**Background**

Builders of 4U servers and workstations want an air cooler for one high-power processor, as a liquid loop is unwelcome in their racks. We need a tower air cooler with its own fan. The mainboard lies flat and the case's air runs front to rear.

**Goals**

- Carry away 400 W day and night, with the processor's lid at 75 °C or less in 35 °C air.
- Fan change from above, with the cooler left on the processor: four screws at most, and nothing loose over the board.
- 20,000 a year.

**Constraints**

- Lid: 46 x 60 mm, long side along the air, top 7 mm over the mainboard.
- Room: 150 mm from the lid's top to the case cover; 135 mm across the air and 135 mm along it.
- Memory stands on both sides, from 45 mm off the processor's middle outward, up to 33 mm over the lid's top. The cooler may overhang it.
- Mass: 1.5 kg at most with socket fixings.
- First sockets: SP3 and sTR5. They have two pairs of M3.5 bosses, 90.6 mm apart along the air, one pair 46 mm wide and the other 65.2 mm. Their tops lie 3 mm under the lid's top. Clamping force: 300 to 380 N, set without a torque tool.
- Fixings for other sockets will follow and must fit the same cooler. The heaviest clamps with 1,300 N.
- Fan supply: the board's 4-pin PWM header, 12 V, 2.54 mm pitch.
- Plastics: UL 94 V-0.

The maker is a cooling-hardware firm. In house or at regular suppliers it has moulding, die casting, turning, skiving, presses, extrusion, milling, forging, furnaces, plating and spring winding, and it buys catalogue fasteners, motors and thermal parts.

**Design reasoning**

**What the brief comes down to**

- Heat: I size for 450 W, an eighth over the brief.
- Height: between the memory's top and the case cover there are 150 - 33 = 117 mm.
- Force: about 340 N on the first sockets, 1,300 N on the heaviest.
- Vibration: a fan at 3,000 rpm turns 50 times a second.

Heights below are over the lid's top.

**Getting air and heat past the memory**

1. **A 120 x 30 mm fan with short lower corners.** A 140 mm fan breaks the 135 mm width. A 92 mm fan fits whole, but has only (92/120)² = 59% of the face. A square 120 mm frame is 3 mm too tall for the 117 mm. Only its corners stand over the memory, though, so I end them 45 mm below the axis instead of 60. With the axis at 83 mm, the corners stop at 38 mm, while the round ring dips to 23 mm between the memory banks.

2. **Two fin towers with the fan between them.** The alternative is one block 80 mm deep with the fan at its end. Pipes that lie along the lid and then bend up rise about 39 mm from the middle, which is at the edges of such a block, so heat would travel 39 mm along the fins to its centre. Two towers, each 40 mm deep, put the pipes near the middle of each fin, about 20 mm from its edges. The whole is 120 mm long.

3. **Eight 6 mm heat pipes, each a U with a leg in each tower.** That is 450 / 16 = 28 W a leg, where about 40 W is the limit. Six pipes would carry 37.5 W a leg, with almost nothing in hand. These are averages: the outer pipes run 23.8 mm off the middle, past the lid's edge at 23, so the inner ones carry more. Their load must be worked out before release. The pipes lie at 6.8 mm pitch in the base and fan out to legs 11.5 mm apart on each side.

4. **Three fin stacks a tower, each starting where its pipes run straight.** The innermost pair is upright from 25 mm, the third pair from about 38.7 mm and the outer pair from 46 mm. So eight narrow fins start at 25.8 mm, six wide ones at 38.6 mm with openings for the outer pipes, and 58 full ones at 48.2 mm.

5. **Aluminium fins, 0.3 mm thick at 1.6 mm pitch.** The full fins give 39 cm² x 2 faces x 116 = 0.90 m². At 1.2 mm pitch the gap falls from 1.3 to 0.9 mm, and friction at the same flow rises about 2.3 times, too much for a fan that stalls at 81 Pa. Without their collars, all the fins hold about 156 cm³ of metal: 0.42 kg in aluminium, 1.4 kg in copper. Copper would break the mass limit.

**Clamping one base to many sockets**

6. **A copper plate below the pipes, an aluminium frame above.** They meet at the pipes' middle, so each has half-round grooves. The plate is 56 x 70 mm and leaves 2.45 mm of copper under the pipes. The frame has six M3 threads, to which any socket's brackets screw. At 1,300 N its ears are the weakest place. The bracket's overhang pries an end screw up to about 325 x 1.6 = 520 N. That screw stands 3 mm from the ramp's foot, where a 5.8 x 5 mm section sees 520 x 3 / 24 = 65 MPa, where 6063-T6 yields at about 170.

7. **Springs set the force, not the fitter.** Each shoulder screw stops on a post and leaves its spring 13 mm long, from 18.5 free. At 15.6 N/mm that is 86 N, or 343 N for four. Notches in the fins let the driver straight down to them. The socket's two ends have different boss spacings, so one bar with both pairs of holes serves either end.

**Hanging a fan that lifts out**

8. **A steel top plate carries the fan.** Screws low on the fan could not be reached between the towers. So four tabs hold it by its upper holes, and two captive M5 screws hold the plate to nuts in the towers. The raised bridge also closes the air gap over the fan. I estimate the first mode at 93 Hz for the plate, or 72 Hz with the frame's own give. In aluminium the plate would come to about 54 Hz, close to the rotor's speed.

9. **A bought motor in a moulded frame.** Ball bearings suit continuous running. Frame and impeller are glass-filled PBT, V-0 grade, with 1.0 mm between blade tips and bore at the narrowest.

**How each piece is made at 20,000 a year**

- Contact plate: milled from copper bar; the face is skimmed after soldering, which removes any warp.
- Base frame: sawn from an extrusion of its side profile, then milled, drilled and tapped. This asks for one constant section across the air.
- Fins: a progressive die pierces, collars, folds and zips them. Nickel plating lets solder wet the aluminium.
- Top plate, brackets and socket bars: stamped from DC01 steel.
- Tower nuts: turned from brass bar.
- Springs: coiled from 1.3 mm wire; solid at 9.1 mm, well short of 13.
- Fan frame: moulded, with four slides for the waist between its flanges.
- Impeller: moulded over the motor's cup, with blades that do not overlap along the axis.
- Bought: bent and sealed heat pipes, motor stator and rotor, screws, clips, posts, and the lead with its plug.

**Order of assembly**

1. Lay pasted pipes in the frame, outer ones first, and close them with the contact plate.
2. Slide on the low, middle and main fins; set the tower nuts; add paste through the holes beside the collars.
3. Reflow once in tin-bismuth at about 160 °C, which the pipes bear. Skim the contact face.
4. Press the stator into the fan frame, add the balanced rotor and its clip, and screw the fan to the top plate. Fit the plate screws and their clips.
5. Fit springs, shoulder screws and clips to the brackets, and screw the brackets under the frame.
6. Press the posts into the bars, and screw the bars to the socket.
7. Set the cooler on paste and tighten the four sprung screws crosswise. Lower the fan unit, drive its two screws and plug it in.

**Check against the brief**

- 400 W, lid at 75 °C or less: to be tested. I estimate 62 °C at 450 W, with 24 l/s through the fins warming by 16 K.
- Height 150 mm: met, 145 at the bridge and the highest pipe tips.
- 135 x 135 mm: met, 120 x 120 without the lead and its plug, which go to the board's header.
- Memory: met. Beyond 45 mm from the middle the lowest rigid part is at about 38 mm; the lead must be routed clear.
- Mass 1.5 kg: met, 1.35 with the socket kit.
- Clamping 300 to 380 N: 343 N nominal. Half a millimetre of height error shifts it by 4 x 15.6 x 0.5 = 31 N, which leaves 380 - 374 = 6 N, under 2%, for the springs' own tolerance. Coiled springs vary more, so this stays open: they must be sorted by load, or made longer and softer.
- 1,300 N on the base: to be tested with the first heavy kit. The sum above covers bending alone; springs that stand inside the line of the screws, as here, also twist the ears. That twist, up to 325 x 6.5 = 2,100 N mm a corner, has to be calculated first.
- Sockets: met for SP3 and sTR5, with bar holes 90.6 mm apart and 46 and 65.2 mm wide; other kits aren't drawn yet.
- Fan change: met, two captive screws, if fan and plate are changed as a unit. Moving the plate to a new fan takes four more screws, on the bench. That makes six, over the limit, so spares must come on their own plate.
- Fan direction: open. The fan unit fits either way round, with only a moulded arrow to guide the fitter; fan, plate and towers need keys that fit one way, and the towers an arrow for setting the cooler on its socket.
- 4-pin header: met, 2.54 mm pitch, 12 V, and 4.2 / 12 = 0.35 A where headers usually give 1 A.
- V-0: specified for frame and impeller, whose grade must hold it at the blades' trailing edge, about 0.5 mm thick near the hub; the grades of the motor's insulation, plug and lead are still to be confirmed.
- Continuous duty: to be tested.
- 20,000 a year: the processes suit it; not costed.

Trade-offs I accept:

- About 5 l/s is expected to leak past the fan.
- The last 8 mm of lid at each end lies under the plate's thin ledge, where no pipe is soldered to it.
- A processor much wider than 56 mm would be covered only in its middle.

design.py (build123d, millimetres) builds the pieces and their assembly, and ends with product, the parts list, where each made piece names the folder of its shop programs. Its other words: bodies: what moves as one, the first standing still; joins: how the copies of a body hold; joints: a tree, each at 0 in the pose drawn; stops: copies that meet at the end of a range; springs: their two ends; cables: drawn only; order: each copy with the way it comes from, and how far; show: about six seconds of the product at work; stands: false if it is held, hung or bolted down; mounted: what a wall, door or bench holds; comes_out: pulls right out; prop: only held or worked on; hosted: borne by the machine named in part_of; part_of: the larger machine; yearly: how many are made in a year; spec: the ratings, loads, sizes and flows of such a product; tools: tool points with their payload; tolerances: datums, sizes and fits that matter, by piece.

FILE: design.py
"""Twin-tower 4U processor cooler: eight heat pipes, two fin towers, one 120 x 30 fan. Air runs along +y."""
from math import cos, radians, sin, tan

from build123d import *


width, depth, height = 120, 120, 145
lid_w, lid_l, lid_h = 46, 60, 7  # the processor's lid, and its height over the mainboard

# Base
plate_w, plate_l, ledge_z = 56, 70, 2.4  # covers the lid of an LGA4677, SP3 or sTR5 processor
pipe_z = 5.5  # plate and frame meet at the pipes' middle
frame_w, frame_l, frame_h = 74, 86, 10.5
ear_w, ear_h = 7, 5
block_l, ramp_l, ramp_r = 59, 6, 2
frame_half = [(block_l / 2, frame_h, 0.5), (block_l / 2 + ramp_l, ear_h, ramp_r), (frame_l / 2, ear_h, 0.4), (frame_l / 2, 0, 0.4)]
groove_l, relief_h, pocket_r = 44, 6, 4.5  # beyond the grooves the pipes bend up
scallop, scallop_l = 1.2, 10.5  # the ears are cut back where the outer pipes pass
bracket_x, bracket_y, bracket_mouth = 33.5, 38.5, 3.8
bracket_thread, bracket_screw_l, bracket_screw_head = 3, 8, (5.6, 2.4)  # ISO 7045 M3x8, put in from below
bracket_holes = [(s * bracket_x, y) for s in (-1, 1) for y in (-bracket_y, 0, bracket_y)]

# Socket kit: a bracket under each side of the frame, and a sprung screw in each notch of the fins, over a post on a socket bar
post_x, post_y, post_d, post_h = 27, 54, 7.1, 8  # self-clinching standoffs, drawn without their flush heads
posts = [(sx * post_x, sy * post_y) for sy in (-1, 1) for sx in (-1, 1)]
bracket_t, bracket_r, bracket_rise, bracket_hole_d, lug_r, lug_hole_d = 2.5, 1.5, 8, 3.4, 6, 5.5
rail_in, rail_out, rail_end = plate_w / 2 + 0.5, 39.5, plate_l / 2 + 1
bracket_half = [(rail_in, rail_end, 1.5), (post_x - lug_r, rail_end, 2), (post_x - lug_r, post_y + lug_r, lug_r), (rail_out, post_y + lug_r, lug_r)]
socket_y, socket_xs = 45.3, (23, 32.6)  # SP3 and sTR5: two pairs of M3.5 bosses, 90.6 apart, 46 and 65.2 wide
socket_thread, socket_screw_l, socket_screw_head = 3.5, 6, (7, 2.6)  # ISO 7045 M3.5x6
bar_t, bar_hole_d, bar_z = 2, 4, -3  # the bars lie on the bosses, 3 under the lid's top
bar_half = [(15, 50, 5), (21, post_y + lug_r, 5), (33, post_y + lug_r, 5), (37.5, 50, 5), (37.5, 40.5, 3)]
bar_holes = [(s * x, socket_y, bar_hole_d) for x in socket_xs for s in (-1, 1)] + [(x, y, post_d) for x, y in posts[2:]]
shoulder_head, spring_d, spring_l = (8.5, 5, 4), 8.5, 13
shoulder_d, shoulder_land, post_thread, post_pitch, post_thread_l = 5, 1, 4, 0.7, 4
spring_wire, spring_coils, spring_free = 1.3, 5, 18.5  # 15.6 N/mm: the four press the lid with the 340 N that SP3 asks
clip, clip_play = (3.2, 7, 0.6), 0.05  # DIN 6799 (groove, outside, thickness) keeps the screws captive

# Heat pipes, from the middle outward: leg x, leg y, slant from upright, bend radius, tip above the cover
pipe_d, pipe_pitch, row_y = 6, 6.8, 39.3
pipes = [(9, 45.5, 18, 15, 3.3), (20.5, row_y, 24, 18, 3.3), (32, row_y, 27.5, 18, 3.5), (43.5, row_y, 29, 18, 1.8)]
legs = [(s * x, y) for x, y, *_ in pipes for s in (-1, 1)]
solder_gap = 0.1  # on the diameter
seat_d = pipe_d + solder_gap
paste_d, paste_web = 2, 1.7  # a needle lays solder paste down a hole beside each collar; the die leaves a web in place of a keyhole
collar_seam = 0.08  # each collar ends just short of the next fin, and the molten solder wicks in there
groove_xs = [(k + 0.5 - len(pipes)) * pipe_pitch for k in range(2 * len(pipes))]

# Top plate: steel, so that the hanging fan's first mode, over 90 Hz, lies well over its 50 turns a second
sheet_t, sheet_r = 1, 1
step_h, step_angle = 3.5, 75
cover_x, slit_w = 46.5, 1.3
tab_h, tab_r = 14.5, 5.5
tab_hole_d, tab_gap = 5.5, 0.1  # the fan slips in by this gap, which its screws then shut; drawn open
tip_hole_d = 7
bridge_hole_x, screw_y, screw_head = 50, 33, (11.8, 3.1)
bridge_thread, collar_h = 3, 1.1  # M3 in drawn collars
screw_d, screw_pitch, screw_hole_d, screw_l, thread_l, clip_z = 5, 0.8, 5.5, 20, 9, -10.1
nut_d, nut_l, nut_chamfer, nut_flange_d, nut_flange_t = 11, 21, 0.2, 15, 0.8  # the flange lies on the top fin and carries the cover
nut_bore_d, nut_bore_l, nut_mouth = 8, 10, 10  # cones lead the clip into the bore, and the screw's tip into the thread
nut_thread_z = -nut_bore_l - (nut_bore_d - screw_d) / 2

# Fins: half outlines as (x, y, corner radius), y from the fan's middle
fin_t, fin_pitch = 0.3, 1.6
main_fins, middle_fins, low_fins = 58, 6, 8
side, front, back, nose_y, notch_y, low_x = width / 2, depth / 2, 20, 58, 48, 21
nose = [(8, nose_y, 8), (13, front, 8), (19.5, front, 0.5), (16.5, notch_y, 3)]
wing = [(34.5, notch_y, 3), (38, front, 1), (46.5, front, 0.5), (47.5, 57.5, 0.5), (52.5, front, 1),
        (side, front, 0.5), (side, 46.5, 0.5), (55, 49.5, 0.5), (61.1, row_y, 7)]
fin_half = nose + wing + [(55, 29, 0.5), (side, 32, 0.5), (side, back, 0.5)]
low_half = nose + [(low_x, notch_y, 0.5), (low_x, 43.5, 0.5), (14.5, 43.5, 3), (14.5, 35, 3), (low_x, 35, 0.5), (low_x, back, 0.5)]
cover_half = nose + wing + [(56, 31.5, 2), (cover_x, 24.5, 5)]
lock_w, lock_gap, lock_ys = 3.4, 0.8, (24.5, 53.5)  # folded tabs in pairs, drawn without their hooks
opening_d, opening_x = 9, 42.5  # in the middle fins, where the outer pipes still slant

# Heights over the contact face
lug_z = pipe_z + bracket_rise
post_top = bar_z + post_h
shoulder_l = lug_z + spring_l - post_top
cover_z = height - step_h - sheet_t
fin_top = cover_z - nut_flange_t
main_z = fin_top - fin_t - (main_fins - 1) * fin_pitch
middle_z = main_z - middle_fins * fin_pitch
low_z = middle_z - low_fins * fin_pitch

# Fan, about its own axis z, intake on +z; its lower corners are cut short to clear the memory
fan_w, fan_t, fan_low, fan_corner_r = 120, 30, 45, 4
fan_z = height - sheet_t - sheet_r - fan_w / 2
flange_t, ring_r, band_w = 4.5, 59.4, 2
fan_hole_d, fan_hole_x, fan_hole_low = 4.3, 52.5, 41  # the upper holes are those of a standard 120 fan, 105 apart
fan_holes = [(s * fan_hole_x, y) for y in (fan_hole_x, -fan_hole_low) for s in (-1, 1)]
rib_t, ribs = 1.6, [(45, 70), (135, 70), (217, 63), (323, 63)]  # angle, reach
arrow_h, arrow_z = 0.4, 4.5
arrow = [(-3.5, -0.4), (1, -0.4), (1, -1.8), (3.5, 0), (1, 1.8), (1, 0.4), (-3.5, 0.4)]
fan_screw_d, fan_screw_l, fan_screw_head = 5, 8, (8, 2.4)  # they bite on the flange alone, and their tips stand in the open corner
wall, draft_angle, lean = 2, 1, 0.2  # lean: the draft of short walls, in mm
bore_r, mouth_r = 57.2, 58.6
rim_w, pocket_h, boss_r = 1.6, 2.4, 7.5  # the flanges are cored out
struts, strut_w = 4, 3
lead_strut_w, lead_angle, lead_d, lead_r = 7, 240, 3, 15  # the sleeved four-core lead runs along one strut
channel, window = (3.3, 2.4), (7, 12)  # the lead stands proud of its channel, and the plug passes the window
eye_r, eye_d, eye_slit = 63, 3, 2  # outside the ring, the lead turns through a moulded hook, which takes the pull on it
eye = (eye_r * cos(radians(lead_angle)), eye_r * sin(radians(lead_angle)))
throat_z = flange_t - fan_t / 2
hub_r, hub_z0, hub_z1, hub_taper = 22.2, -9, 12.8, 0.3
floor_z, roof_z = wall - fan_t / 2, hub_z1 - wall  # the inner faces of the motor flange and of the hub
tube_d, tube_z0, tube_z1, tube_grip, recess_r = 10, -12.5, 7, 0.1, 7.5  # the motor's knurled bearing tube is pressed into a boss
seat_r, seat_band = (tube_d - tube_grip) / 2, (-0.03, 0.07)  # the boss's bore, and its limits on the diameter
board_d, board_z, board_t, core_d, core_z0, core_z1 = 36, -6, 1.2, 32, -3, 5
cup_d, cup_h, cup_t, magnet_d, key_r, key_d, keys = 40, 14.8, 1, 33, 12.5, 4, 4  # the hub is moulded over the cup and into its holes
shaft_d, shaft_end, collar_d, shaft_clip = 3, -14.6, 6, (2.3, 6, 0.6)
shaft_clip_z = tube_z0 - shaft_clip[2] - clip_play
end_play = 0.3  # between the shaft's collar and its clip; the bearings' preload spring takes it up
collar_z = tube_z1 + end_play - clip_play
blades, tip_r, blade_z0, blade_z1 = 7, 56.2, -7.5, 10.5
blade_t, nose_t, tail_t, camber = 2.6, 1.6, 1, 1.8  # along the axis
blade_rows = [(17, -9.5, 3.5), (37, -15, 11.5), (57, -11, 37)]  # x, trailing y, leading y
plug_at, plug, pin_pitch = (-58, 12), (12.7, 10.7, 4.8), 2.54  # for a 4-pin PWM fan header

# The top plate's tabs follow the fan
tab_y = fan_t / 2 + tab_gap
bridge_y = tab_y - sheet_r  # where the bends begin
tab_w = side - cover_x - slit_w
tab_hole_z = fan_z + fan_hole_x - cover_z
slit_end = [(x, bridge_y - slit_w, 0.6) for x in (cover_x, cover_x + slit_w)]

standing, hanging = (Align.CENTER, Align.CENTER, Align.MIN), (Align.CENTER, Align.CENTER, Align.MAX)


def whole(half):
    """A half outline and its mirror image."""
    return half + [(-x, y, r) for x, y, r in reversed(half)]


def rounded(corners):
    """A polygon of (x, y, corner radius)."""
    with BuildSketch() as shape:
        with BuildLine():
            FilletPolyline(*[c[:2] for c in corners], radius=[c[2] for c in corners], close=True)
        make_face()
    return shape.sketch


def make_contact_plate():
    with BuildPart() as part:
        Box(plate_w, plate_l, ledge_z, align=standing)
        Box(plate_w, groove_l, pipe_z, align=standing)
        with BuildSketch(Plane.XZ):
            with Locations(*[(x, pipe_z) for x in groove_xs]):
                Circle(seat_d / 2)
        extrude(amount=plate_l / 2, both=True, mode=Mode.SUBTRACT)
    return part.part


def make_base_frame():
    with BuildPart() as part:
        with BuildSketch(Plane.YZ):
            add(rounded(whole(frame_half)))
        extrude(amount=frame_w / 2, both=True)
        for start, top in ((block_l / 2, frame_h), (groove_l / 2, relief_h)):  # between the ears, then room for the bends
            with BuildSketch():
                with Locations((0, start + frame_l / 2), (0, -start - frame_l / 2)):
                    RectangleRounded(frame_w - 2 * ear_w, frame_l, pocket_r)
            extrude(amount=top, mode=Mode.SUBTRACT)
        with BuildSketch():
            with GridLocations(0, block_l + scallop_l, 1, 2):
                RectangleRounded(frame_w - 2 * (ear_w - scallop), scallop_l, pocket_r)
        extrude(amount=frame_h, mode=Mode.SUBTRACT)
        with BuildSketch(Plane.XZ):
            with Locations(*[(x, 0) for x in groove_xs]):
                Circle(seat_d / 2)
        extrude(amount=frame_l / 2, both=True, mode=Mode.SUBTRACT)
        with Locations(*[(x, y, ear_h if y else frame_h) for x, y in bracket_holes], *[Pos(x, y) * Rot(180, 0, 0) for x, y in bracket_holes]):
            CounterSinkHole(bracket_thread / 2, bracket_mouth / 2, counter_sink_angle=90)
    return part.part


def make_bracket():
    """A rail under the frame, cranked up beyond the ears to a lug at each end."""
    outer_r, riser_y, end = bracket_r + bracket_t, frame_l / 2 + bracket_r, post_y + lug_r
    upper = [(riser_y, 0, bracket_r), (riser_y, bracket_rise, outer_r), (end, bracket_rise, 0)]
    lower = [(riser_y + bracket_t, -bracket_t, outer_r), (riser_y + bracket_t, bracket_rise - bracket_t, bracket_r), (end, bracket_rise - bracket_t, 0)]
    with BuildPart() as part:
        with BuildSketch(Plane.YZ):
            add(rounded(whole(upper + lower[::-1])))
        extrude(amount=rail_out)
        with BuildSketch():
            add(rounded(bracket_half + [(x, -y, r) for x, y, r in reversed(bracket_half)]))
        extrude(amount=bracket_rise, both=True, mode=Mode.INTERSECT)
        with Locations(*bracket_holes[3:]):
            Hole(bracket_hole_d / 2)
        with Locations(*posts[1::2]):
            Hole(lug_hole_d / 2)
    return part.part


def make_socket_bar():
    """It has the holes of both pairs of bosses, and so fits either end of the socket."""
    with BuildPart() as part:
        with BuildSketch():
            add(rounded(whole(bar_half)))
            for x, y, d in bar_holes:
                with Locations((x, y)):
                    Circle(d / 2, mode=Mode.SUBTRACT)
        extrude(amount=bar_t)
    return part.part


def tube(outside, inside, length):
    with BuildPart() as part:
        Cylinder(outside / 2, length, align=standing)
        Hole(inside / 2)
    return part.part


def make_post():
    return tube(post_d, post_thread, post_h)


def make_spring():
    return tube(spring_d, spring_d - 2 * spring_wire, spring_l)


def pipe_path(k):
    """Groove x, and the knee's x, y and height over the groove."""
    x, y, slant, *_ = pipes[k]
    groove_x = groove_xs[len(pipes) + k]
    return groove_x, x, y, (x - groove_x) / tan(radians(slant))


def make_heat_pipe(k):
    """A U with one end spun to a dome and the other pinched and welded; neighbours lie end for end."""
    groove_x, x, y, knee = pipe_path(k)
    r, tip_l = pipe_d / 2, 6
    *_, bend_r, proud = pipes[k]
    top = cover_z + sheet_t + proud - pipe_z - tip_l
    dome = [(0, 0, 0), (r, 0, 0), (r, 1.5, 0), (2.2, tip_l, 1.5), (0, tip_l, 0)]
    pinch = [(0, 0, 0), (r, 0, 0), (r, 0.5, 0), (1.4, 2.8, 1), (1.4, tip_l, 1.2), (0, tip_l, 0)]
    with BuildPart() as part:
        with BuildLine():
            FilletPolyline((x, -y, top), (x, -y, knee), (groove_x, -y, 0), (groove_x, y, 0), (x, y, knee), (x, y, top), radius=bend_r)
        with BuildSketch(Plane.XY.offset(top)):
            with Locations((x, -y)):
                Circle(r)
        sweep()
        for tip, end in ((dome, y * (-1) ** (k + 1)), (pinch, y * (-1) ** k)):
            with BuildSketch(Plane((x, end, top), x_dir=(1, 0, 0), z_dir=(0, -1, 0))):
                add(rounded(tip))
            revolve(axis=Axis((x, end, 0), (0, 0, 1)))
    return part.part


def locks(x, ys):
    """Folded tabs as (from, to): a pair on the nose, and a pair at each y on both sides."""
    spans = [(-lock_gap / 2 - lock_w, -lock_gap / 2), (lock_gap / 2, lock_gap / 2 + lock_w)]
    return [((a, nose_y), (b, nose_y)) for a, b in spans] + [((s * x, y + a), (s * x, y + b)) for s in (-1, 1) for y in ys for a, b in spans]


# Each stack: outline, fins, tabs, collared holes and plain holes as (x, y, d), and whether its top fin reaches up to another
pipe_seats = [(x, y, seat_d) for x, y in legs]
nut_seat = [(0, screw_y, nut_d + solder_gap)]
openings = [(s * opening_x, row_y, opening_d) for s in (-1, 1)]
main_stack = (whole(fin_half), main_fins, locks(side, lock_ys), pipe_seats + nut_seat, [], False)
middle_stack = (whole(fin_half), middle_fins, locks(side, lock_ys), pipe_seats[:-2], openings, True)
low_stack = (whole(low_half), low_fins, locks(low_x, lock_ys[:1]), pipe_seats[:2], [], True)


def paste_holes(collars):
    return [(x, y - (d + paste_d) / 2 - paste_web, paste_d) for x, y, d in collars]


def fin_stack(outline, count, tabs, collars, holes, flanged):
    with BuildSketch() as fin:
        add(rounded(outline))
        for x, y, d in collars + paste_holes(collars) + holes:
            with Locations((x, y)):
                Circle(d / 2, mode=Mode.SUBTRACT)
    with BuildSketch() as rings:
        for x, y, d in collars:
            with Locations((x, y)):
                Circle(d / 2 + fin_t)
                Circle(d / 2, mode=Mode.SUBTRACT)
    with BuildSketch() as spacers:
        for (x0, y0), (x1, y1) in tabs:
            with Locations(((x0 + x1) / 2, (y0 + y1) / 2)):
                Rectangle(abs(x1 - x0) or 2 * fin_t, abs(y1 - y0) or 2 * fin_t)
        add(fin.sketch, mode=Mode.INTERSECT)
    with BuildPart() as layer:
        plate = extrude(fin.sketch, fin_t)
        extrude(rings.sketch, fin_pitch - collar_seam)
        extrude(spacers.sketch, fin_pitch)
    layers = [layer.part] * (count - 1) + [layer.part if flanged else plate]
    first, *rest = [one.moved(Pos(0, 0, k * fin_pitch)) for k, one in enumerate(layers)]
    return first.fuse(*rest, glue=True)


def make_main_fins():
    return fin_stack(*main_stack)


def make_middle_fins():
    return fin_stack(*middle_stack)


def make_low_fins():
    return fin_stack(*low_stack)


def make_tower_nut():
    with BuildPart() as part:
        Cylinder(nut_d / 2, nut_l, align=hanging)
        chamfer(part.edges().sort_by(Axis.Z)[0], nut_chamfer)
        Cylinder(nut_flange_d / 2, nut_flange_t, align=hanging)
        CounterSinkHole(nut_bore_d / 2, nut_mouth / 2, nut_bore_l, counter_sink_angle=90)
        with Locations((0, 0, -nut_bore_l)):
            CounterSinkHole(screw_d / 2, nut_bore_d / 2, counter_sink_angle=90)
    return part.part


def make_top_plate():
    """One sheet: a bridge over the fan, stepped down to a cover on each tower, and four tabs that carry the fan."""
    top, outer_r = step_h + sheet_t, sheet_r + sheet_t
    lead, run = tan(radians(step_angle / 2)), step_h / tan(radians(step_angle))
    upper = [(bridge_y + outer_r * lead, top, outer_r), (bridge_y + outer_r * lead + run, sheet_t, sheet_r), (front, sheet_t, 0)]
    lower = [(bridge_y + sheet_r * lead, step_h, sheet_r), (bridge_y + sheet_r * lead + run, 0, outer_r), (front, 0, 0)]
    tab_outer = [(tab_y + sheet_t, top, outer_r), (tab_y + sheet_t, top - tab_h, 0)]
    tab_inner = [(tab_y, step_h, sheet_r), (tab_y, top - tab_h, 0)]
    with BuildPart() as tabs:
        with BuildSketch(Plane.YZ.offset(side - tab_w)):
            add(rounded(whole(tab_outer + tab_inner[::-1])))
        extrude(amount=tab_w)
        fillet(tabs.edges().filter_by(Axis.Y).group_by(Axis.Z)[0], tab_r)
        with Locations(Plane.XZ * Pos(fan_hole_x, tab_hole_z)):
            Hole(tab_hole_d / 2)
        mirror(about=Plane.YZ)
    with BuildPart() as part:
        with BuildSketch(Plane.YZ):
            add(rounded(whole(upper + lower[::-1])))
        extrude(amount=side, both=True)
        with BuildSketch():
            add(rounded(whole(cover_half + slit_end + [(side - tab_w, bridge_y, 0), (side, bridge_y, 0), (side, 0, 0)])))
            with Locations(*legs):
                Circle(tip_hole_d / 2, mode=Mode.SUBTRACT)
            with Locations((0, screw_y)):
                Circle(screw_hole_d / 2, mode=Mode.SUBTRACT)
            mirror(about=Plane.XZ)
        extrude(amount=top, mode=Mode.INTERSECT)
        add(tabs.part)
        with Locations((-bridge_hole_x, 0, step_h), (bridge_hole_x, 0, step_h)):
            Cylinder((bridge_thread + sheet_t) / 2, collar_h, align=hanging)
            Hole(bridge_thread / 2)
    return part.part


def fan_outline():
    with BuildSketch() as outline:
        with Locations((0, (fan_w / 2 - fan_low) / 2)):
            RectangleRounded(fan_w, fan_w / 2 + fan_low, fan_corner_r)
    return outline.sketch


def fan_frame_outside():
    """The frame as its four slides form it: two flanges, the ring between them, corner ribs, the arrows and the lead's lug."""
    band_r, far = ring_r + band_w, 90
    waist = [(ring_r, throat_z + band_w), (band_r, throat_z), (far, throat_z - (far - band_r) * tan(radians(draft_angle)))]
    with BuildPart() as part:
        with BuildSketch():
            add(fan_outline())
            Circle(fan_w / 2)
        extrude(amount=fan_t / 2, both=True)
        with BuildSketch(Plane.XY.offset(-fan_t / 2)):
            with Locations((eye[0], eye[1] - eye_d / 2 - wall)):
                lug = Trapezoid(eye_d + 3 * wall, 2 * eye_d + 3 * wall, 85, rotation=180, align=(Align.CENTER, Align.MAX))
            fillet(lug.vertices().group_by(Axis.Y)[0], wall)
        extrude(amount=flange_t)
        with BuildSketch(Plane.XZ):
            Polygon(*waist, *[(r, -z) for r, z in reversed(waist)], align=None)
        revolve(axis=Axis.Z, mode=Mode.SUBTRACT)
        for angle, reach in ribs:
            with Locations(Rot(0, 0, angle)):
                Box(reach, rib_t, fan_t - flange_t, align=(Align.MIN, Align.CENTER, Align.CENTER))
        with BuildSketch(Plane.YZ.offset(ring_r - arrow_h)):  # the way the impeller turns, and the way of the air
            with Locations(Pos(0, arrow_z), Pos(0, -arrow_z) * Rot(0, 0, -90)):
                Polygon(*arrow, align=None)
        extrude(amount=2 * arrow_h)
    return part.part


def make_fan_frame():
    face = fan_t / 2
    with BuildSketch() as pockets:
        offset(fan_outline(), -rim_w)
        Circle(mouth_r + wall, mode=Mode.SUBTRACT)
        with Locations(*fan_holes):
            Circle(boss_r, mode=Mode.SUBTRACT)
        fillet(pockets.vertices(), 0.6)
    with BuildPart() as part:
        add(fan_frame_outside())
        with BuildSketch(Plane.XZ):  # the air's way, round the motor flange and its boss
            Polygon((0, -face), (recess_r + lean, -face), (recess_r, tube_z0), (seat_r, tube_z0), (seat_r, board_z), (seat_r + wall, board_z),
                    (seat_r + wall + lean, throat_z), (recess_r + wall, throat_z), (recess_r + wall + lean, floor_z),
                    (hub_r - wall - lean, floor_z), (hub_r - wall, throat_z), (hub_r, throat_z), (hub_r - lean, -face),
                    (mouth_r, -face), (bore_r, throat_z), (bore_r + lean, -throat_z), (mouth_r, face), (0, face), align=None)
        revolve(axis=Axis.Z, mode=Mode.SUBTRACT)
        for k in range(struts):
            with BuildSketch(Rot(0, 0, lead_angle + k * 360 / struts) * Plane.YZ.offset(hub_r - wall / 2).location):
                with Locations((0, throat_z)):
                    Trapezoid(strut_w if k else lead_strut_w, flange_t, 85, rotation=180, align=(Align.CENTER, Align.MIN))
            extrude(amount=mouth_r - hub_r + wall / 2 + lean)
        with BuildSketch(Rot(0, 0, lead_angle) * Plane.YZ.offset(lead_r).location):  # the lead's channel
            with Locations((0, -face)):
                Trapezoid(*channel, 90 - draft_angle, align=(Align.CENTER, Align.MIN))
        extrude(amount=eye_r - lead_r, mode=Mode.SUBTRACT)
        with BuildSketch(Plane.XY.offset(-face)):  # the hook, open to one side
            with Locations(eye):
                Circle(eye_d / 2)
                Rectangle(eye_d + 2 * wall, eye_slit, align=(Align.MAX, Align.CENTER))
        extrude(amount=flange_t, mode=Mode.SUBTRACT)
        with BuildSketch(Rot(0, 0, lead_angle) * Pos(lead_r, 0, -face)):
            RectangleRounded(*window, 1)
        extrude(amount=wall, mode=Mode.SUBTRACT)
        with Locations((0, 0, face - pocket_h), (0, 0, -face)):
            add(extrude(pockets.sketch, pocket_h, dir=(0, 0, 1), mode=Mode.PRIVATE), mode=Mode.SUBTRACT)
        with Locations(*fan_holes):
            Hole(fan_hole_d / 2)
    return part.part


def camber_line(y0, y1, face=0):
    """Three points (y, z) from trailing to leading edge, on a blade's upper face (1), lower face (-1) or middle."""
    middle = (blade_z0 + blade_z1) / 2 + camber
    return (y0, blade_z0 + face * tail_t / 2), ((y0 + y1) / 2, middle + face * blade_t / 2), (y1, blade_z1 + face * nose_t / 2)

def blade():
    with BuildPart() as part:
        for x, y0, y1 in blade_rows:
            with BuildSketch(Plane.YZ.offset(x)):
                with BuildLine():
                    upper = Spline(camber_line(y0, y1, 1))
                    lower = Spline(camber_line(y0, y1, -1))
                    Line(upper @ 0, lower @ 0)
                    Line(upper @ 1, lower @ 1)
                make_face()
        loft()
        Cylinder(tip_r, fan_t, mode=Mode.INTERSECT)
    return part.part


def under_blade():
    """The room below a blade, which the lower half of the mould fills."""
    with BuildPart() as part:
        for x, y0, y1 in blade_rows:
            with BuildSketch(Plane.YZ.offset(x)):
                with BuildLine():
                    top = Spline(camber_line(y0 - 0.3, y1 + 0.3))
                    Polyline(top @ 0, (y0 - 0.5, hub_z0), (y1 + 1.4, hub_z0), top @ 1)
                make_face()
        loft()
    return part.part


def hub(taper):
    with BuildPart() as part:
        with Locations((0, 0, hub_z0)):
            Cone(hub_r, hub_r + taper, hub_z1 - hub_z0, align=standing)
        fillet(part.edges().sort_by(Axis.Z)[-1], wall - 0.5)
    return part.part


def hub_room():
    """What the motor's cup and the mould's core leave free in the hub."""
    with BuildPart() as part:
        with Locations((0, 0, roof_z)):
            Cylinder(cup_d / 2, cup_h, align=hanging)
        fillet(part.edges().sort_by(Axis.Z)[-1], 1.5 * cup_t)
        with Locations((0, 0, roof_z)), PolarLocations(key_r, keys):
            Cylinder(key_d / 2, cup_t, align=hanging, mode=Mode.SUBTRACT)
        with Locations((0, 0, hub_z0)):
            Cone(cup_d / 2 + lean, cup_d / 2, roof_z - cup_h - hub_z0, align=standing)
    return part.part


def make_impeller():
    """The hub narrows upward between the blades and downward under them."""
    with BuildPart() as part:
        add(hub(-hub_taper))
        with PolarLocations(0, blades):
            add(under_blade() & hub(hub_taper))
            add(blade())
        add(hub_room(), mode=Mode.SUBTRACT)
    return part.part


def make_motor_stator():
    """The motor's fixed part: bearing tube, driver board and wound core."""
    with BuildPart() as part:
        for d, z0, z1 in ((tube_d, tube_z0, tube_z1), (board_d, board_z, board_z + board_t), (core_d, core_z0, core_z1)):
            with Locations((0, 0, z0)):
                Cylinder(d / 2, z1 - z0, align=standing)
        Hole(shaft_d / 2 + 0.02)
    return part.part


def make_motor_rotor():
    """The motor's turning part: steel cup with its magnet ring, and the shaft with its collar and groove."""
    with BuildPart() as part:
        with Locations((0, 0, roof_z)):
            Cylinder(cup_d / 2, cup_h, align=hanging)
        fillet(part.edges().sort_by(Axis.Z)[-1], 1.5 * cup_t)
        with Locations((0, 0, roof_z - cup_t)):
            Cylinder(magnet_d / 2, cup_h, align=hanging, mode=Mode.SUBTRACT)
        with PolarLocations(key_r, keys):
            Hole(key_d / 2)
        with BuildSketch(Plane.XZ):
            Polygon((0, roof_z), (0, shaft_end), (shaft_d / 2, shaft_end), *groove(shaft_d, shaft_clip_z, shaft_clip),
                    (shaft_d / 2, collar_z), (collar_d / 2, collar_z), (collar_d / 2, roof_z), align=None)
        revolve(axis=Axis.Z)
    return part.part


def groove(d, z, size):
    """Points (r, z), upward, of the groove for a clip that stands at z on a shaft of d."""
    root, _, thick = size
    return [(d / 2, z), (root / 2, z), (root / 2, z + thick + clip_play), (d / 2, z + thick + clip_play)]


def cross_screw(d, length, head_d, head_h, rim=0.8, shank=()):
    with BuildPart() as part:
        with BuildSketch(Plane.XZ):
            with BuildLine():
                Polyline((0, head_h), (0, -length), (0.4 * d, -length), (d / 2, 0.1 * d - length), *(shank or [(d / 2, 0)]), (head_d / 2, 0), (head_d / 2, rim))
                TangentArc((0, head_h), (head_d / 2, rim), tangent=(1, 0))
            make_face()
        revolve(axis=Axis.Z)
        with BuildSketch(Plane.XZ, Plane.YZ):
            Polygon((-0.48 * d, head_h), (-0.16 * d, 0.4), (0.16 * d, 0.4), (0.48 * d, head_h), align=None)
        extrude(amount=0.09 * d, both=True, mode=Mode.SUBTRACT)
    return part.part


def make_plate_screw():
    return cross_screw(screw_d, screw_l, *screw_head, shank=[*groove(screw_d, clip_z, clip), (screw_d / 2, 0)])


def make_sprung_screw():
    """Its shoulder stops on the post, and so sets the spring's length."""
    shank = [(post_thread / 2, -shoulder_l), (shoulder_d / 2, -shoulder_l), *groove(shoulder_d, shoulder_land - shoulder_l, clip), (shoulder_d / 2, 0)]
    return cross_screw(post_thread, shoulder_l + post_thread_l, *shoulder_head, shank)


def make_bracket_screw():
    return cross_screw(bracket_thread, bracket_screw_l, *bracket_screw_head)


def make_socket_screw():
    return cross_screw(socket_thread, socket_screw_l, *socket_screw_head)


def e_clip(root, outside, thick):
    with BuildPart() as part:
        add(tube(outside, root, thick))
        Box(outside, 0.85 * root, thick, align=(Align.MIN, Align.CENTER, Align.MIN), mode=Mode.SUBTRACT)
    return part.part


def make_retaining_clip():
    return e_clip(*clip)


def make_shaft_clip():
    return e_clip(*shaft_clip)


def make_fan_screw():
    return cross_screw(fan_screw_d, fan_screw_l, *fan_screw_head)


def make_plug():
    """Ground, 12 V, speed signal and PWM; two ribs key it on the header."""
    length, across, high = plug
    with BuildPart() as part:
        Box(*plug, align=(Align.MAX, Align.CENTER, Align.MIN))
        with Locations((-length, -across / 2 + 0.5, high), (-length, pin_pitch, high)):
            Box(8, 1, 1, align=(Align.MIN, Align.CENTER, Align.MIN))
        with BuildSketch(Plane.YZ.offset(-length)):
            with Locations((0, high / 2)), GridLocations(pin_pitch, 0, 4, 1):
                Rectangle(1, 1)
        extrude(amount=8, mode=Mode.SUBTRACT)
    return part.part


def make_processor():
    with BuildPart() as part:
        Box(lid_w, lid_l, lid_h, align=standing)
    return part.part


def at(z):
    """A place on the cooler's middle line, z over the contact face."""
    return Pos(0, 0, lid_h + z)


both = [Rot(0, 0, 180), Rot(0, 0, 0)]
fan = at(fan_z) * Rot(90, 0, 0)

if __name__ == "__main__":
    pipe_1, pipe_2, pipe_3, pipe_4 = map(make_heat_pipe, range(len(pipes)))
    main, middle, low, nut = make_main_fins(), make_middle_fins(), make_low_fins(), make_tower_nut()
    plate_screw, retaining_clip, fan_screw = make_plate_screw(), make_retaining_clip(), make_fan_screw()
    bracket, bracket_screw, sprung_screw, spring = make_bracket(), make_bracket_screw(), make_sprung_screw(), make_spring()
    bar, post, socket_screw = make_socket_bar(), make_post(), make_socket_screw()
    assembly = Compound(children=[
        Location() * make_processor(),  # Processor-1
        at(0) * make_contact_plate(),  # Contact plate-1
        at(pipe_z) * make_base_frame(),  # Base frame-1
        *[at(pipe_z) * turn * pipe_1 for turn in both],  # Heat pipe A
        *[at(pipe_z) * turn * pipe_2 for turn in both],  # Heat pipe B
        *[at(pipe_z) * turn * pipe_3 for turn in both],  # Heat pipe C
        *[at(pipe_z) * turn * pipe_4 for turn in both],  # Heat pipe D
        *[at(low_z) * turn * low for turn in both],  # Low fins
        *[at(middle_z) * turn * middle for turn in both],  # Middle fins
        *[at(main_z) * turn * main for turn in both],  # Main fins
        *[at(cover_z) * turn * Pos(0, screw_y) * nut for turn in both],  # Tower nut
        at(cover_z) * make_top_plate(),  # Top plate-1
        *[at(cover_z + sheet_t) * turn * Pos(0, screw_y) * plate_screw for turn in both],  # Plate screw
        *[at(cover_z + sheet_t + clip_z) * Pos(0, s * screw_y) * retaining_clip for s in (-1, 1)],  # Retaining clip
        fan * make_fan_frame(),  # Fan frame-1
        fan * make_motor_stator(),  # Motor stator-1
        fan * make_motor_rotor(),  # Motor rotor-1
        fan * make_impeller(),  # Impeller-1
        fan * Pos(0, 0, shaft_clip_z) * make_shaft_clip(),  # Shaft clip-1
        *[turn * fan * Pos(x, y, tab_y + sheet_t) * fan_screw for turn in both for x, y in fan_holes[:2]],  # Fan screw
        Pos(*plug_at) * make_plug(),  # Plug-1
        *[at(pipe_z) * turn * bracket for turn in both],  # Bracket
        *[at(pipe_z - bracket_t) * Pos(x, y) * Rot(180, 0, 0) * bracket_screw for x, y in bracket_holes],  # Bracket screw
        *[at(lug_z) * Pos(x, y) * spring for x, y in posts],  # Spring
        *[at(lug_z + spring_l) * Pos(x, y) * sprung_screw for x, y in posts],  # Sprung screw
        *[at(post_top + shoulder_land) * Pos(x, y) * retaining_clip for x, y in posts],  # Shoulder clip
        *[at(bar_z) * turn * bar for turn in both],  # Socket bar
        *[at(bar_z) * Pos(x, y) * post for x, y in posts],  # Post
        *[at(bar_z + bar_t) * turn * Pos(s * x, socket_y) * socket_screw for turn, x in zip(both, socket_xs) for s in (-1, 1)],  # Socket screw
    ])


def copies(name, count=2):
    return [f"{name}-{n + 1}" for n in range(count)]


def on_lead(r, z=channel[1] - (lead_d + fan_t) / 2):
    """A point of the lead's channel, r from the fan's axis."""
    return list((fan * Rot(0, 0, lead_angle) * Pos(r, 0, z)).position)


def pipe_step(k, copy, hand):
    """A pipe's legs pass between the frame's ears, and it rises along its slant into the groove."""
    groove_x, x, _, knee = pipe_path(k)
    return {"put": [copy], "path": [[-hand * 0.3, 0, -1.3], [hand * (groove_x - x - 1), 0, -knee], [0, 0, -height]]}


pipe_names = [f"Heat pipe {letter}" for letter in "ABCD"]
pipe_lengths = [358, 346, 350, 349]
stack_pipes = {"Low fins": pipe_names[:1], "Middle fins": pipe_names[:3], "Main fins": pipe_names}
up, down, intake, outlet = [0, 0, 1], [0, 0, -1], [0, -1, 0], [0, 1, 0]
lead_way = [cos(radians(lead_angle)), 0, sin(radians(lead_angle))]
back_out = 360 * (lug_z - bracket_t - post_top - shoulder_land - clip[2]) / post_pitch  # until the clip meets the lug
corners = [(f"screw {n + 1}", n + 1, x, y) for n, (x, y) in enumerate(posts)]


def thread(d, pitch, start, end, male=True):
    return [{"male": male, "d": d, "pitch": pitch, "from": [0, 0, start], "to": [0, 0, end]}]


product = {
    "name": "Twin-tower 4U CPU air cooler",
    "yearly": 20000,
    "pieces": {
        "Contact plate": {"folder": "contact_plate", "material": "copper", "finish": "nickel"},
        "Base frame": {"folder": "base_frame", "material": "aluminium 6063-T6", "finish": "nickel"},
        "Low fins": {"folder": "low_fins", "material": "aluminium 1050-H14", "finish": "nickel"},
        "Middle fins": {"folder": "middle_fins", "material": "aluminium 1050-H14", "finish": "nickel"},
        "Main fins": {"folder": "main_fins", "material": "aluminium 1050-H14", "finish": "nickel"},
        "Tower nut": {"folder": "tower_nut", "material": "brass C360", "finish": "brass", "threads": thread(screw_d, screw_pitch, nut_thread_z, -nut_l, male=False)},
        "Top plate": {"folder": "top_plate", "material": "steel DC01", "finish": "satin nickel"},
        "Bracket": {"folder": "bracket", "material": "steel DC01", "finish": "nickel"},
        "Socket bar": {"folder": "socket_bar", "material": "steel DC01", "finish": "nickel"},
        "Spring": {"folder": "spring", "material": "spring steel", "finish": "nickel"},
        "Fan frame": {"folder": "fan_frame", "material": "PBT-GF30 V0", "finish": "#2b2b2e plastic"},
        "Impeller": {"folder": "impeller", "material": "PBT-GF30 V0", "finish": "#2b2b2e plastic"},
        # The pipes come bent and sealed; wall, wick and vapour space are drawn as one solid
        **{name: {"bought": f"heat pipe 6 x {length}, sintered wick, water", "material": "copper", "finish": "nickel", "grams": 30}
           for name, length in zip(pipe_names, pipe_lengths)},
        # Flow and pressure are those of the whole fan; bearings, preload spring, magnet, winding and driver are drawn as two solids
        "Motor stator": {"bought": "120 x 30 fan motor stator with PWM driver, knurled tube and two ball bearings, 12 V 4.2 W 3000 rpm, 102 CFM 81 Pa",
                         "material": "brass C360", "finish": "brass", "grams": 40},
        "Motor rotor": {"bought": "rotor cup 40 x 15 with magnet ring and hardened, ground 3 mm shaft", "material": "steel", "finish": "zinc steel", "grams": 35},
        "Shaft clip": {"bought": "DIN6799 2.3"},
        "Plate screw": {"bought": "captive screw M5x20, 8.8, truss head with cross recess, clip groove, locking patch", "material": "steel", "finish": "nickel",
                        "threads": thread(screw_d, screw_pitch, thread_l - screw_l, -screw_l)},
        "Retaining clip": {"bought": "DIN6799 3.2"},
        "Bracket screw": {"bought": "ISO7045 M3x8"},
        "Sprung screw": {"bought": "heat sink shoulder screw M4, shoulder 5 x 21.5, cross recess, clip groove", "material": "steel", "finish": "nickel",
                         "threads": thread(post_thread, post_pitch, -shoulder_l, -shoulder_l - post_thread_l)},
        "Shoulder clip": {"bought": "DIN6799 3.2"},
        "Post": {"bought": "STANDOFF M4x8"},
        "Socket screw": {"bought": "ISO7045 M3.5x6", "material": "steel", "finish": "nickel", "hosted": True, "threads": thread(socket_thread, 0.6, 0, -socket_screw_l)},
        "Fan screw": {"bought": "thread-forming fan screw 5x8, cross recess", "material": "steel", "finish": "blackened steel", "grams": 1.6,
                      "threads": thread(fan_screw_d, -1.6, 0, -fan_screw_l)},
        "Plug": {"bought": "4-pin PWM fan plug, 2.54 pitch", "material": "PA6", "finish": "black plastic", "grams": 1},
        "Processor": {"bought": "processor 450 W", "material": "copper", "finish": "nickel", "grams": 50, "prop": True},  # its lid alone, without socket or board
    },
    "bodies": {"cooler": ["Contact plate-1"], "rotor": ["Motor rotor-1", "Impeller-1", "Shaft clip-1"],
               **{name: [f"Sprung screw-{n}", f"Shoulder clip-{n}"] for name, n, _, _ in corners}},
    "joins": [
        ["Contact plate-1", "Processor-1", "rests"],  # on paste, under the four springs
        *[[f"Post-{n}", f"Socket bar-{1 + (y > 0)}", "press"] for _, n, _, y in corners],
        # One reflow in tin-bismuth solder, which wets the nickel on the aluminium
        ["Base frame-1", "Contact plate-1", "solder"],
        *[[pipe, half, "solder"] for name in pipe_names for pipe in copies(name) for half in ("Contact plate-1", "Base frame-1")],
        *[[fins, pipe, "solder"] for stack, names in stack_pipes.items() for fins in copies(stack) for name in names for pipe in copies(name)],
        *[[nut, fins, "solder"] for nut, fins in zip(copies("Tower nut"), copies("Main fins"))],
        ["Motor stator-1", "Fan frame-1", "press"],
        ["Impeller-1", "Motor rotor-1", "overmould"],
    ],
    # For service the plate screws back out 8.5 to their clips, and plate and fan lift off: the last steps of the order, reversed
    "joints": [{"name": "spin", "type": "hinge", "on": "cooler", "moves": "rotor", "at": list(fan.position), "axis": intake},
               *[{"name": name, "type": "screw", "on": "cooler", "moves": name, "at": [x, y, lid_h + post_top], "axis": up, "pitch": post_pitch,
                  "range": [0, back_out], "comes_out": True} for name, _, x, y in corners]],
    "stops": [{"joint": name, "at": end, "between": pair} for name, n, x, _ in corners
              for end, pair in ((0, [f"Sprung screw-{n}", f"Post-{n}"]), (back_out, [f"Shoulder clip-{n}", f"Bracket-{1 + (x > 0)}"]))],
    "springs": [{"copy": f"Spring-{n}", "from": ["cooler", [x, y, lid_h + lug_z]], "to": [name, [x, y, lid_h + lug_z + spring_l]]} for name, n, x, y in corners],
    # Ground, 12 V, speed signal and PWM in one sleeve, which is 300 long and drawn short
    "cables": [{"d": lead_d, "finish": "black plastic", "through": [
        ["cooler", on_lead(lead_r, board_z), outlet], ["cooler", on_lead(hub_r - wall), lead_way], ["cooler", on_lead(fan_w / 2), lead_way],
        ["cooler", on_lead(eye_r, throat_z), intake], ["cooler", [*plug_at, plug[2] / 2], [-1, 0, 0]]]}],
    "order": [
        {"group": "heat sink", "steps": [
            {"put": ["Base frame-1"]},
            *[pipe_step(k, copy, hand) for k in (3, 2, 1, 0) for copy, hand in zip(copies(pipe_names[k]), (-1, 1))],
            {"put": ["Contact plate-1"], "from": down, "travel": 20},
            *[{"put": copies(name), "from": up, "travel": 130} for name in (*stack_pipes, "Tower nut")]]},
        {"group": "sprung brackets", "steps": [
            {"put": copies("Bracket")},
            {"put": copies("Spring", 4), "from": up, "travel": 20},
            {"put": copies("Sprung screw", 4), "from": up, "travel": 35},
            {"put": copies("Shoulder clip", 4), "from": [-1, 0, 0], "travel": 10}]},
        {"group": "cooler", "steps": [
            {"put": ["@heat sink"]},
            {"put": ["@sprung brackets"], "from": down, "travel": 40},
            {"put": copies("Bracket screw", 6), "from": down, "travel": 15}]},
        {"group": "rotor", "steps": [{"put": ["Motor rotor-1"]}, {"put": ["Impeller-1"], "from": intake, "travel": 30}]},  # then magnetised, and balanced with putty
        {"group": "fan unit", "steps": [
            {"put": ["Fan frame-1"]},
            {"put": ["Motor stator-1"], "from": intake, "travel": 40},
            {"put": ["@rotor"], "from": intake, "travel": 40},
            {"put": ["Shaft clip-1"], "path": [[-4, 0, 0], [0, 10, 0]]},
            {"put": ["Top plate-1"], "from": up, "travel": 25},
            {"put": copies("Fan screw", 4)[:2], "from": outlet, "travel": 50},
            {"put": copies("Fan screw", 4)[2:], "from": intake, "travel": 50},
            {"put": copies("Plate screw"), "from": up, "travel": 25},
            {"put": copies("Retaining clip"), "from": [-1, 0, 0], "travel": 10}]},
        {"group": "bars", "steps": [{"put": copies("Socket bar")}, {"put": copies("Post", 4), "from": down, "travel": 10}]},
        {"put": ["Processor-1"]},
        {"put": ["@bars"], "from": up, "travel": 10},
        {"put": copies("Socket screw", 4), "from": up, "travel": 15},
        {"put": ["@cooler"], "from": up, "travel": 20},  # the sprung screws ride raised, and are tightened crosswise
        {"put": ["@fan unit"], "from": up, "travel": 135},  # the plate screws ride raised, and are driven home afterwards
        {"put": ["Plug-1"], "from": [-1, 0, 0], "travel": 20},  # it comes on the motor's lead, and goes on the board's header last
    ],
    "show": [{"move": {"spin": 2880}, "seconds": 6, "steady": True}],
    "tolerances": {"Fan frame": {"features": [{"at": [seat_r, 0, (tube_z0 + board_z) / 2], "size": list(seat_band)}]}},
    "part_of": "4U server",
    "stands": False,
    "mounted": ["Processor-1", *copies("Socket bar")],
    "spec": {"size": [width, depth, height], "grams": 1350, "volts": 12, "watts": 4.2,  # 150 g of it is the socket kit
             "mates": [["Base frame-1", "M3"], ["Contact plate-1", "LGA4677 or SP3 processor lid"], ["Socket bar-1", "SP3 or sTR5 socket"],
                       ["Plug-1", "4-pin PWM header"]],
             "loads": [{"on": "Base frame-1", "newtons": 1300, "way": down}],  # the base is rated for the heaviest clamp, LGA4677's
             "air": {"in": intake, "watts": 450, "rise": 16},
             "swap": {"pull": up, "grip": "Top plate-1", "tools": True, "undo": copies("Plate screw")}},  # the fan's swap
}
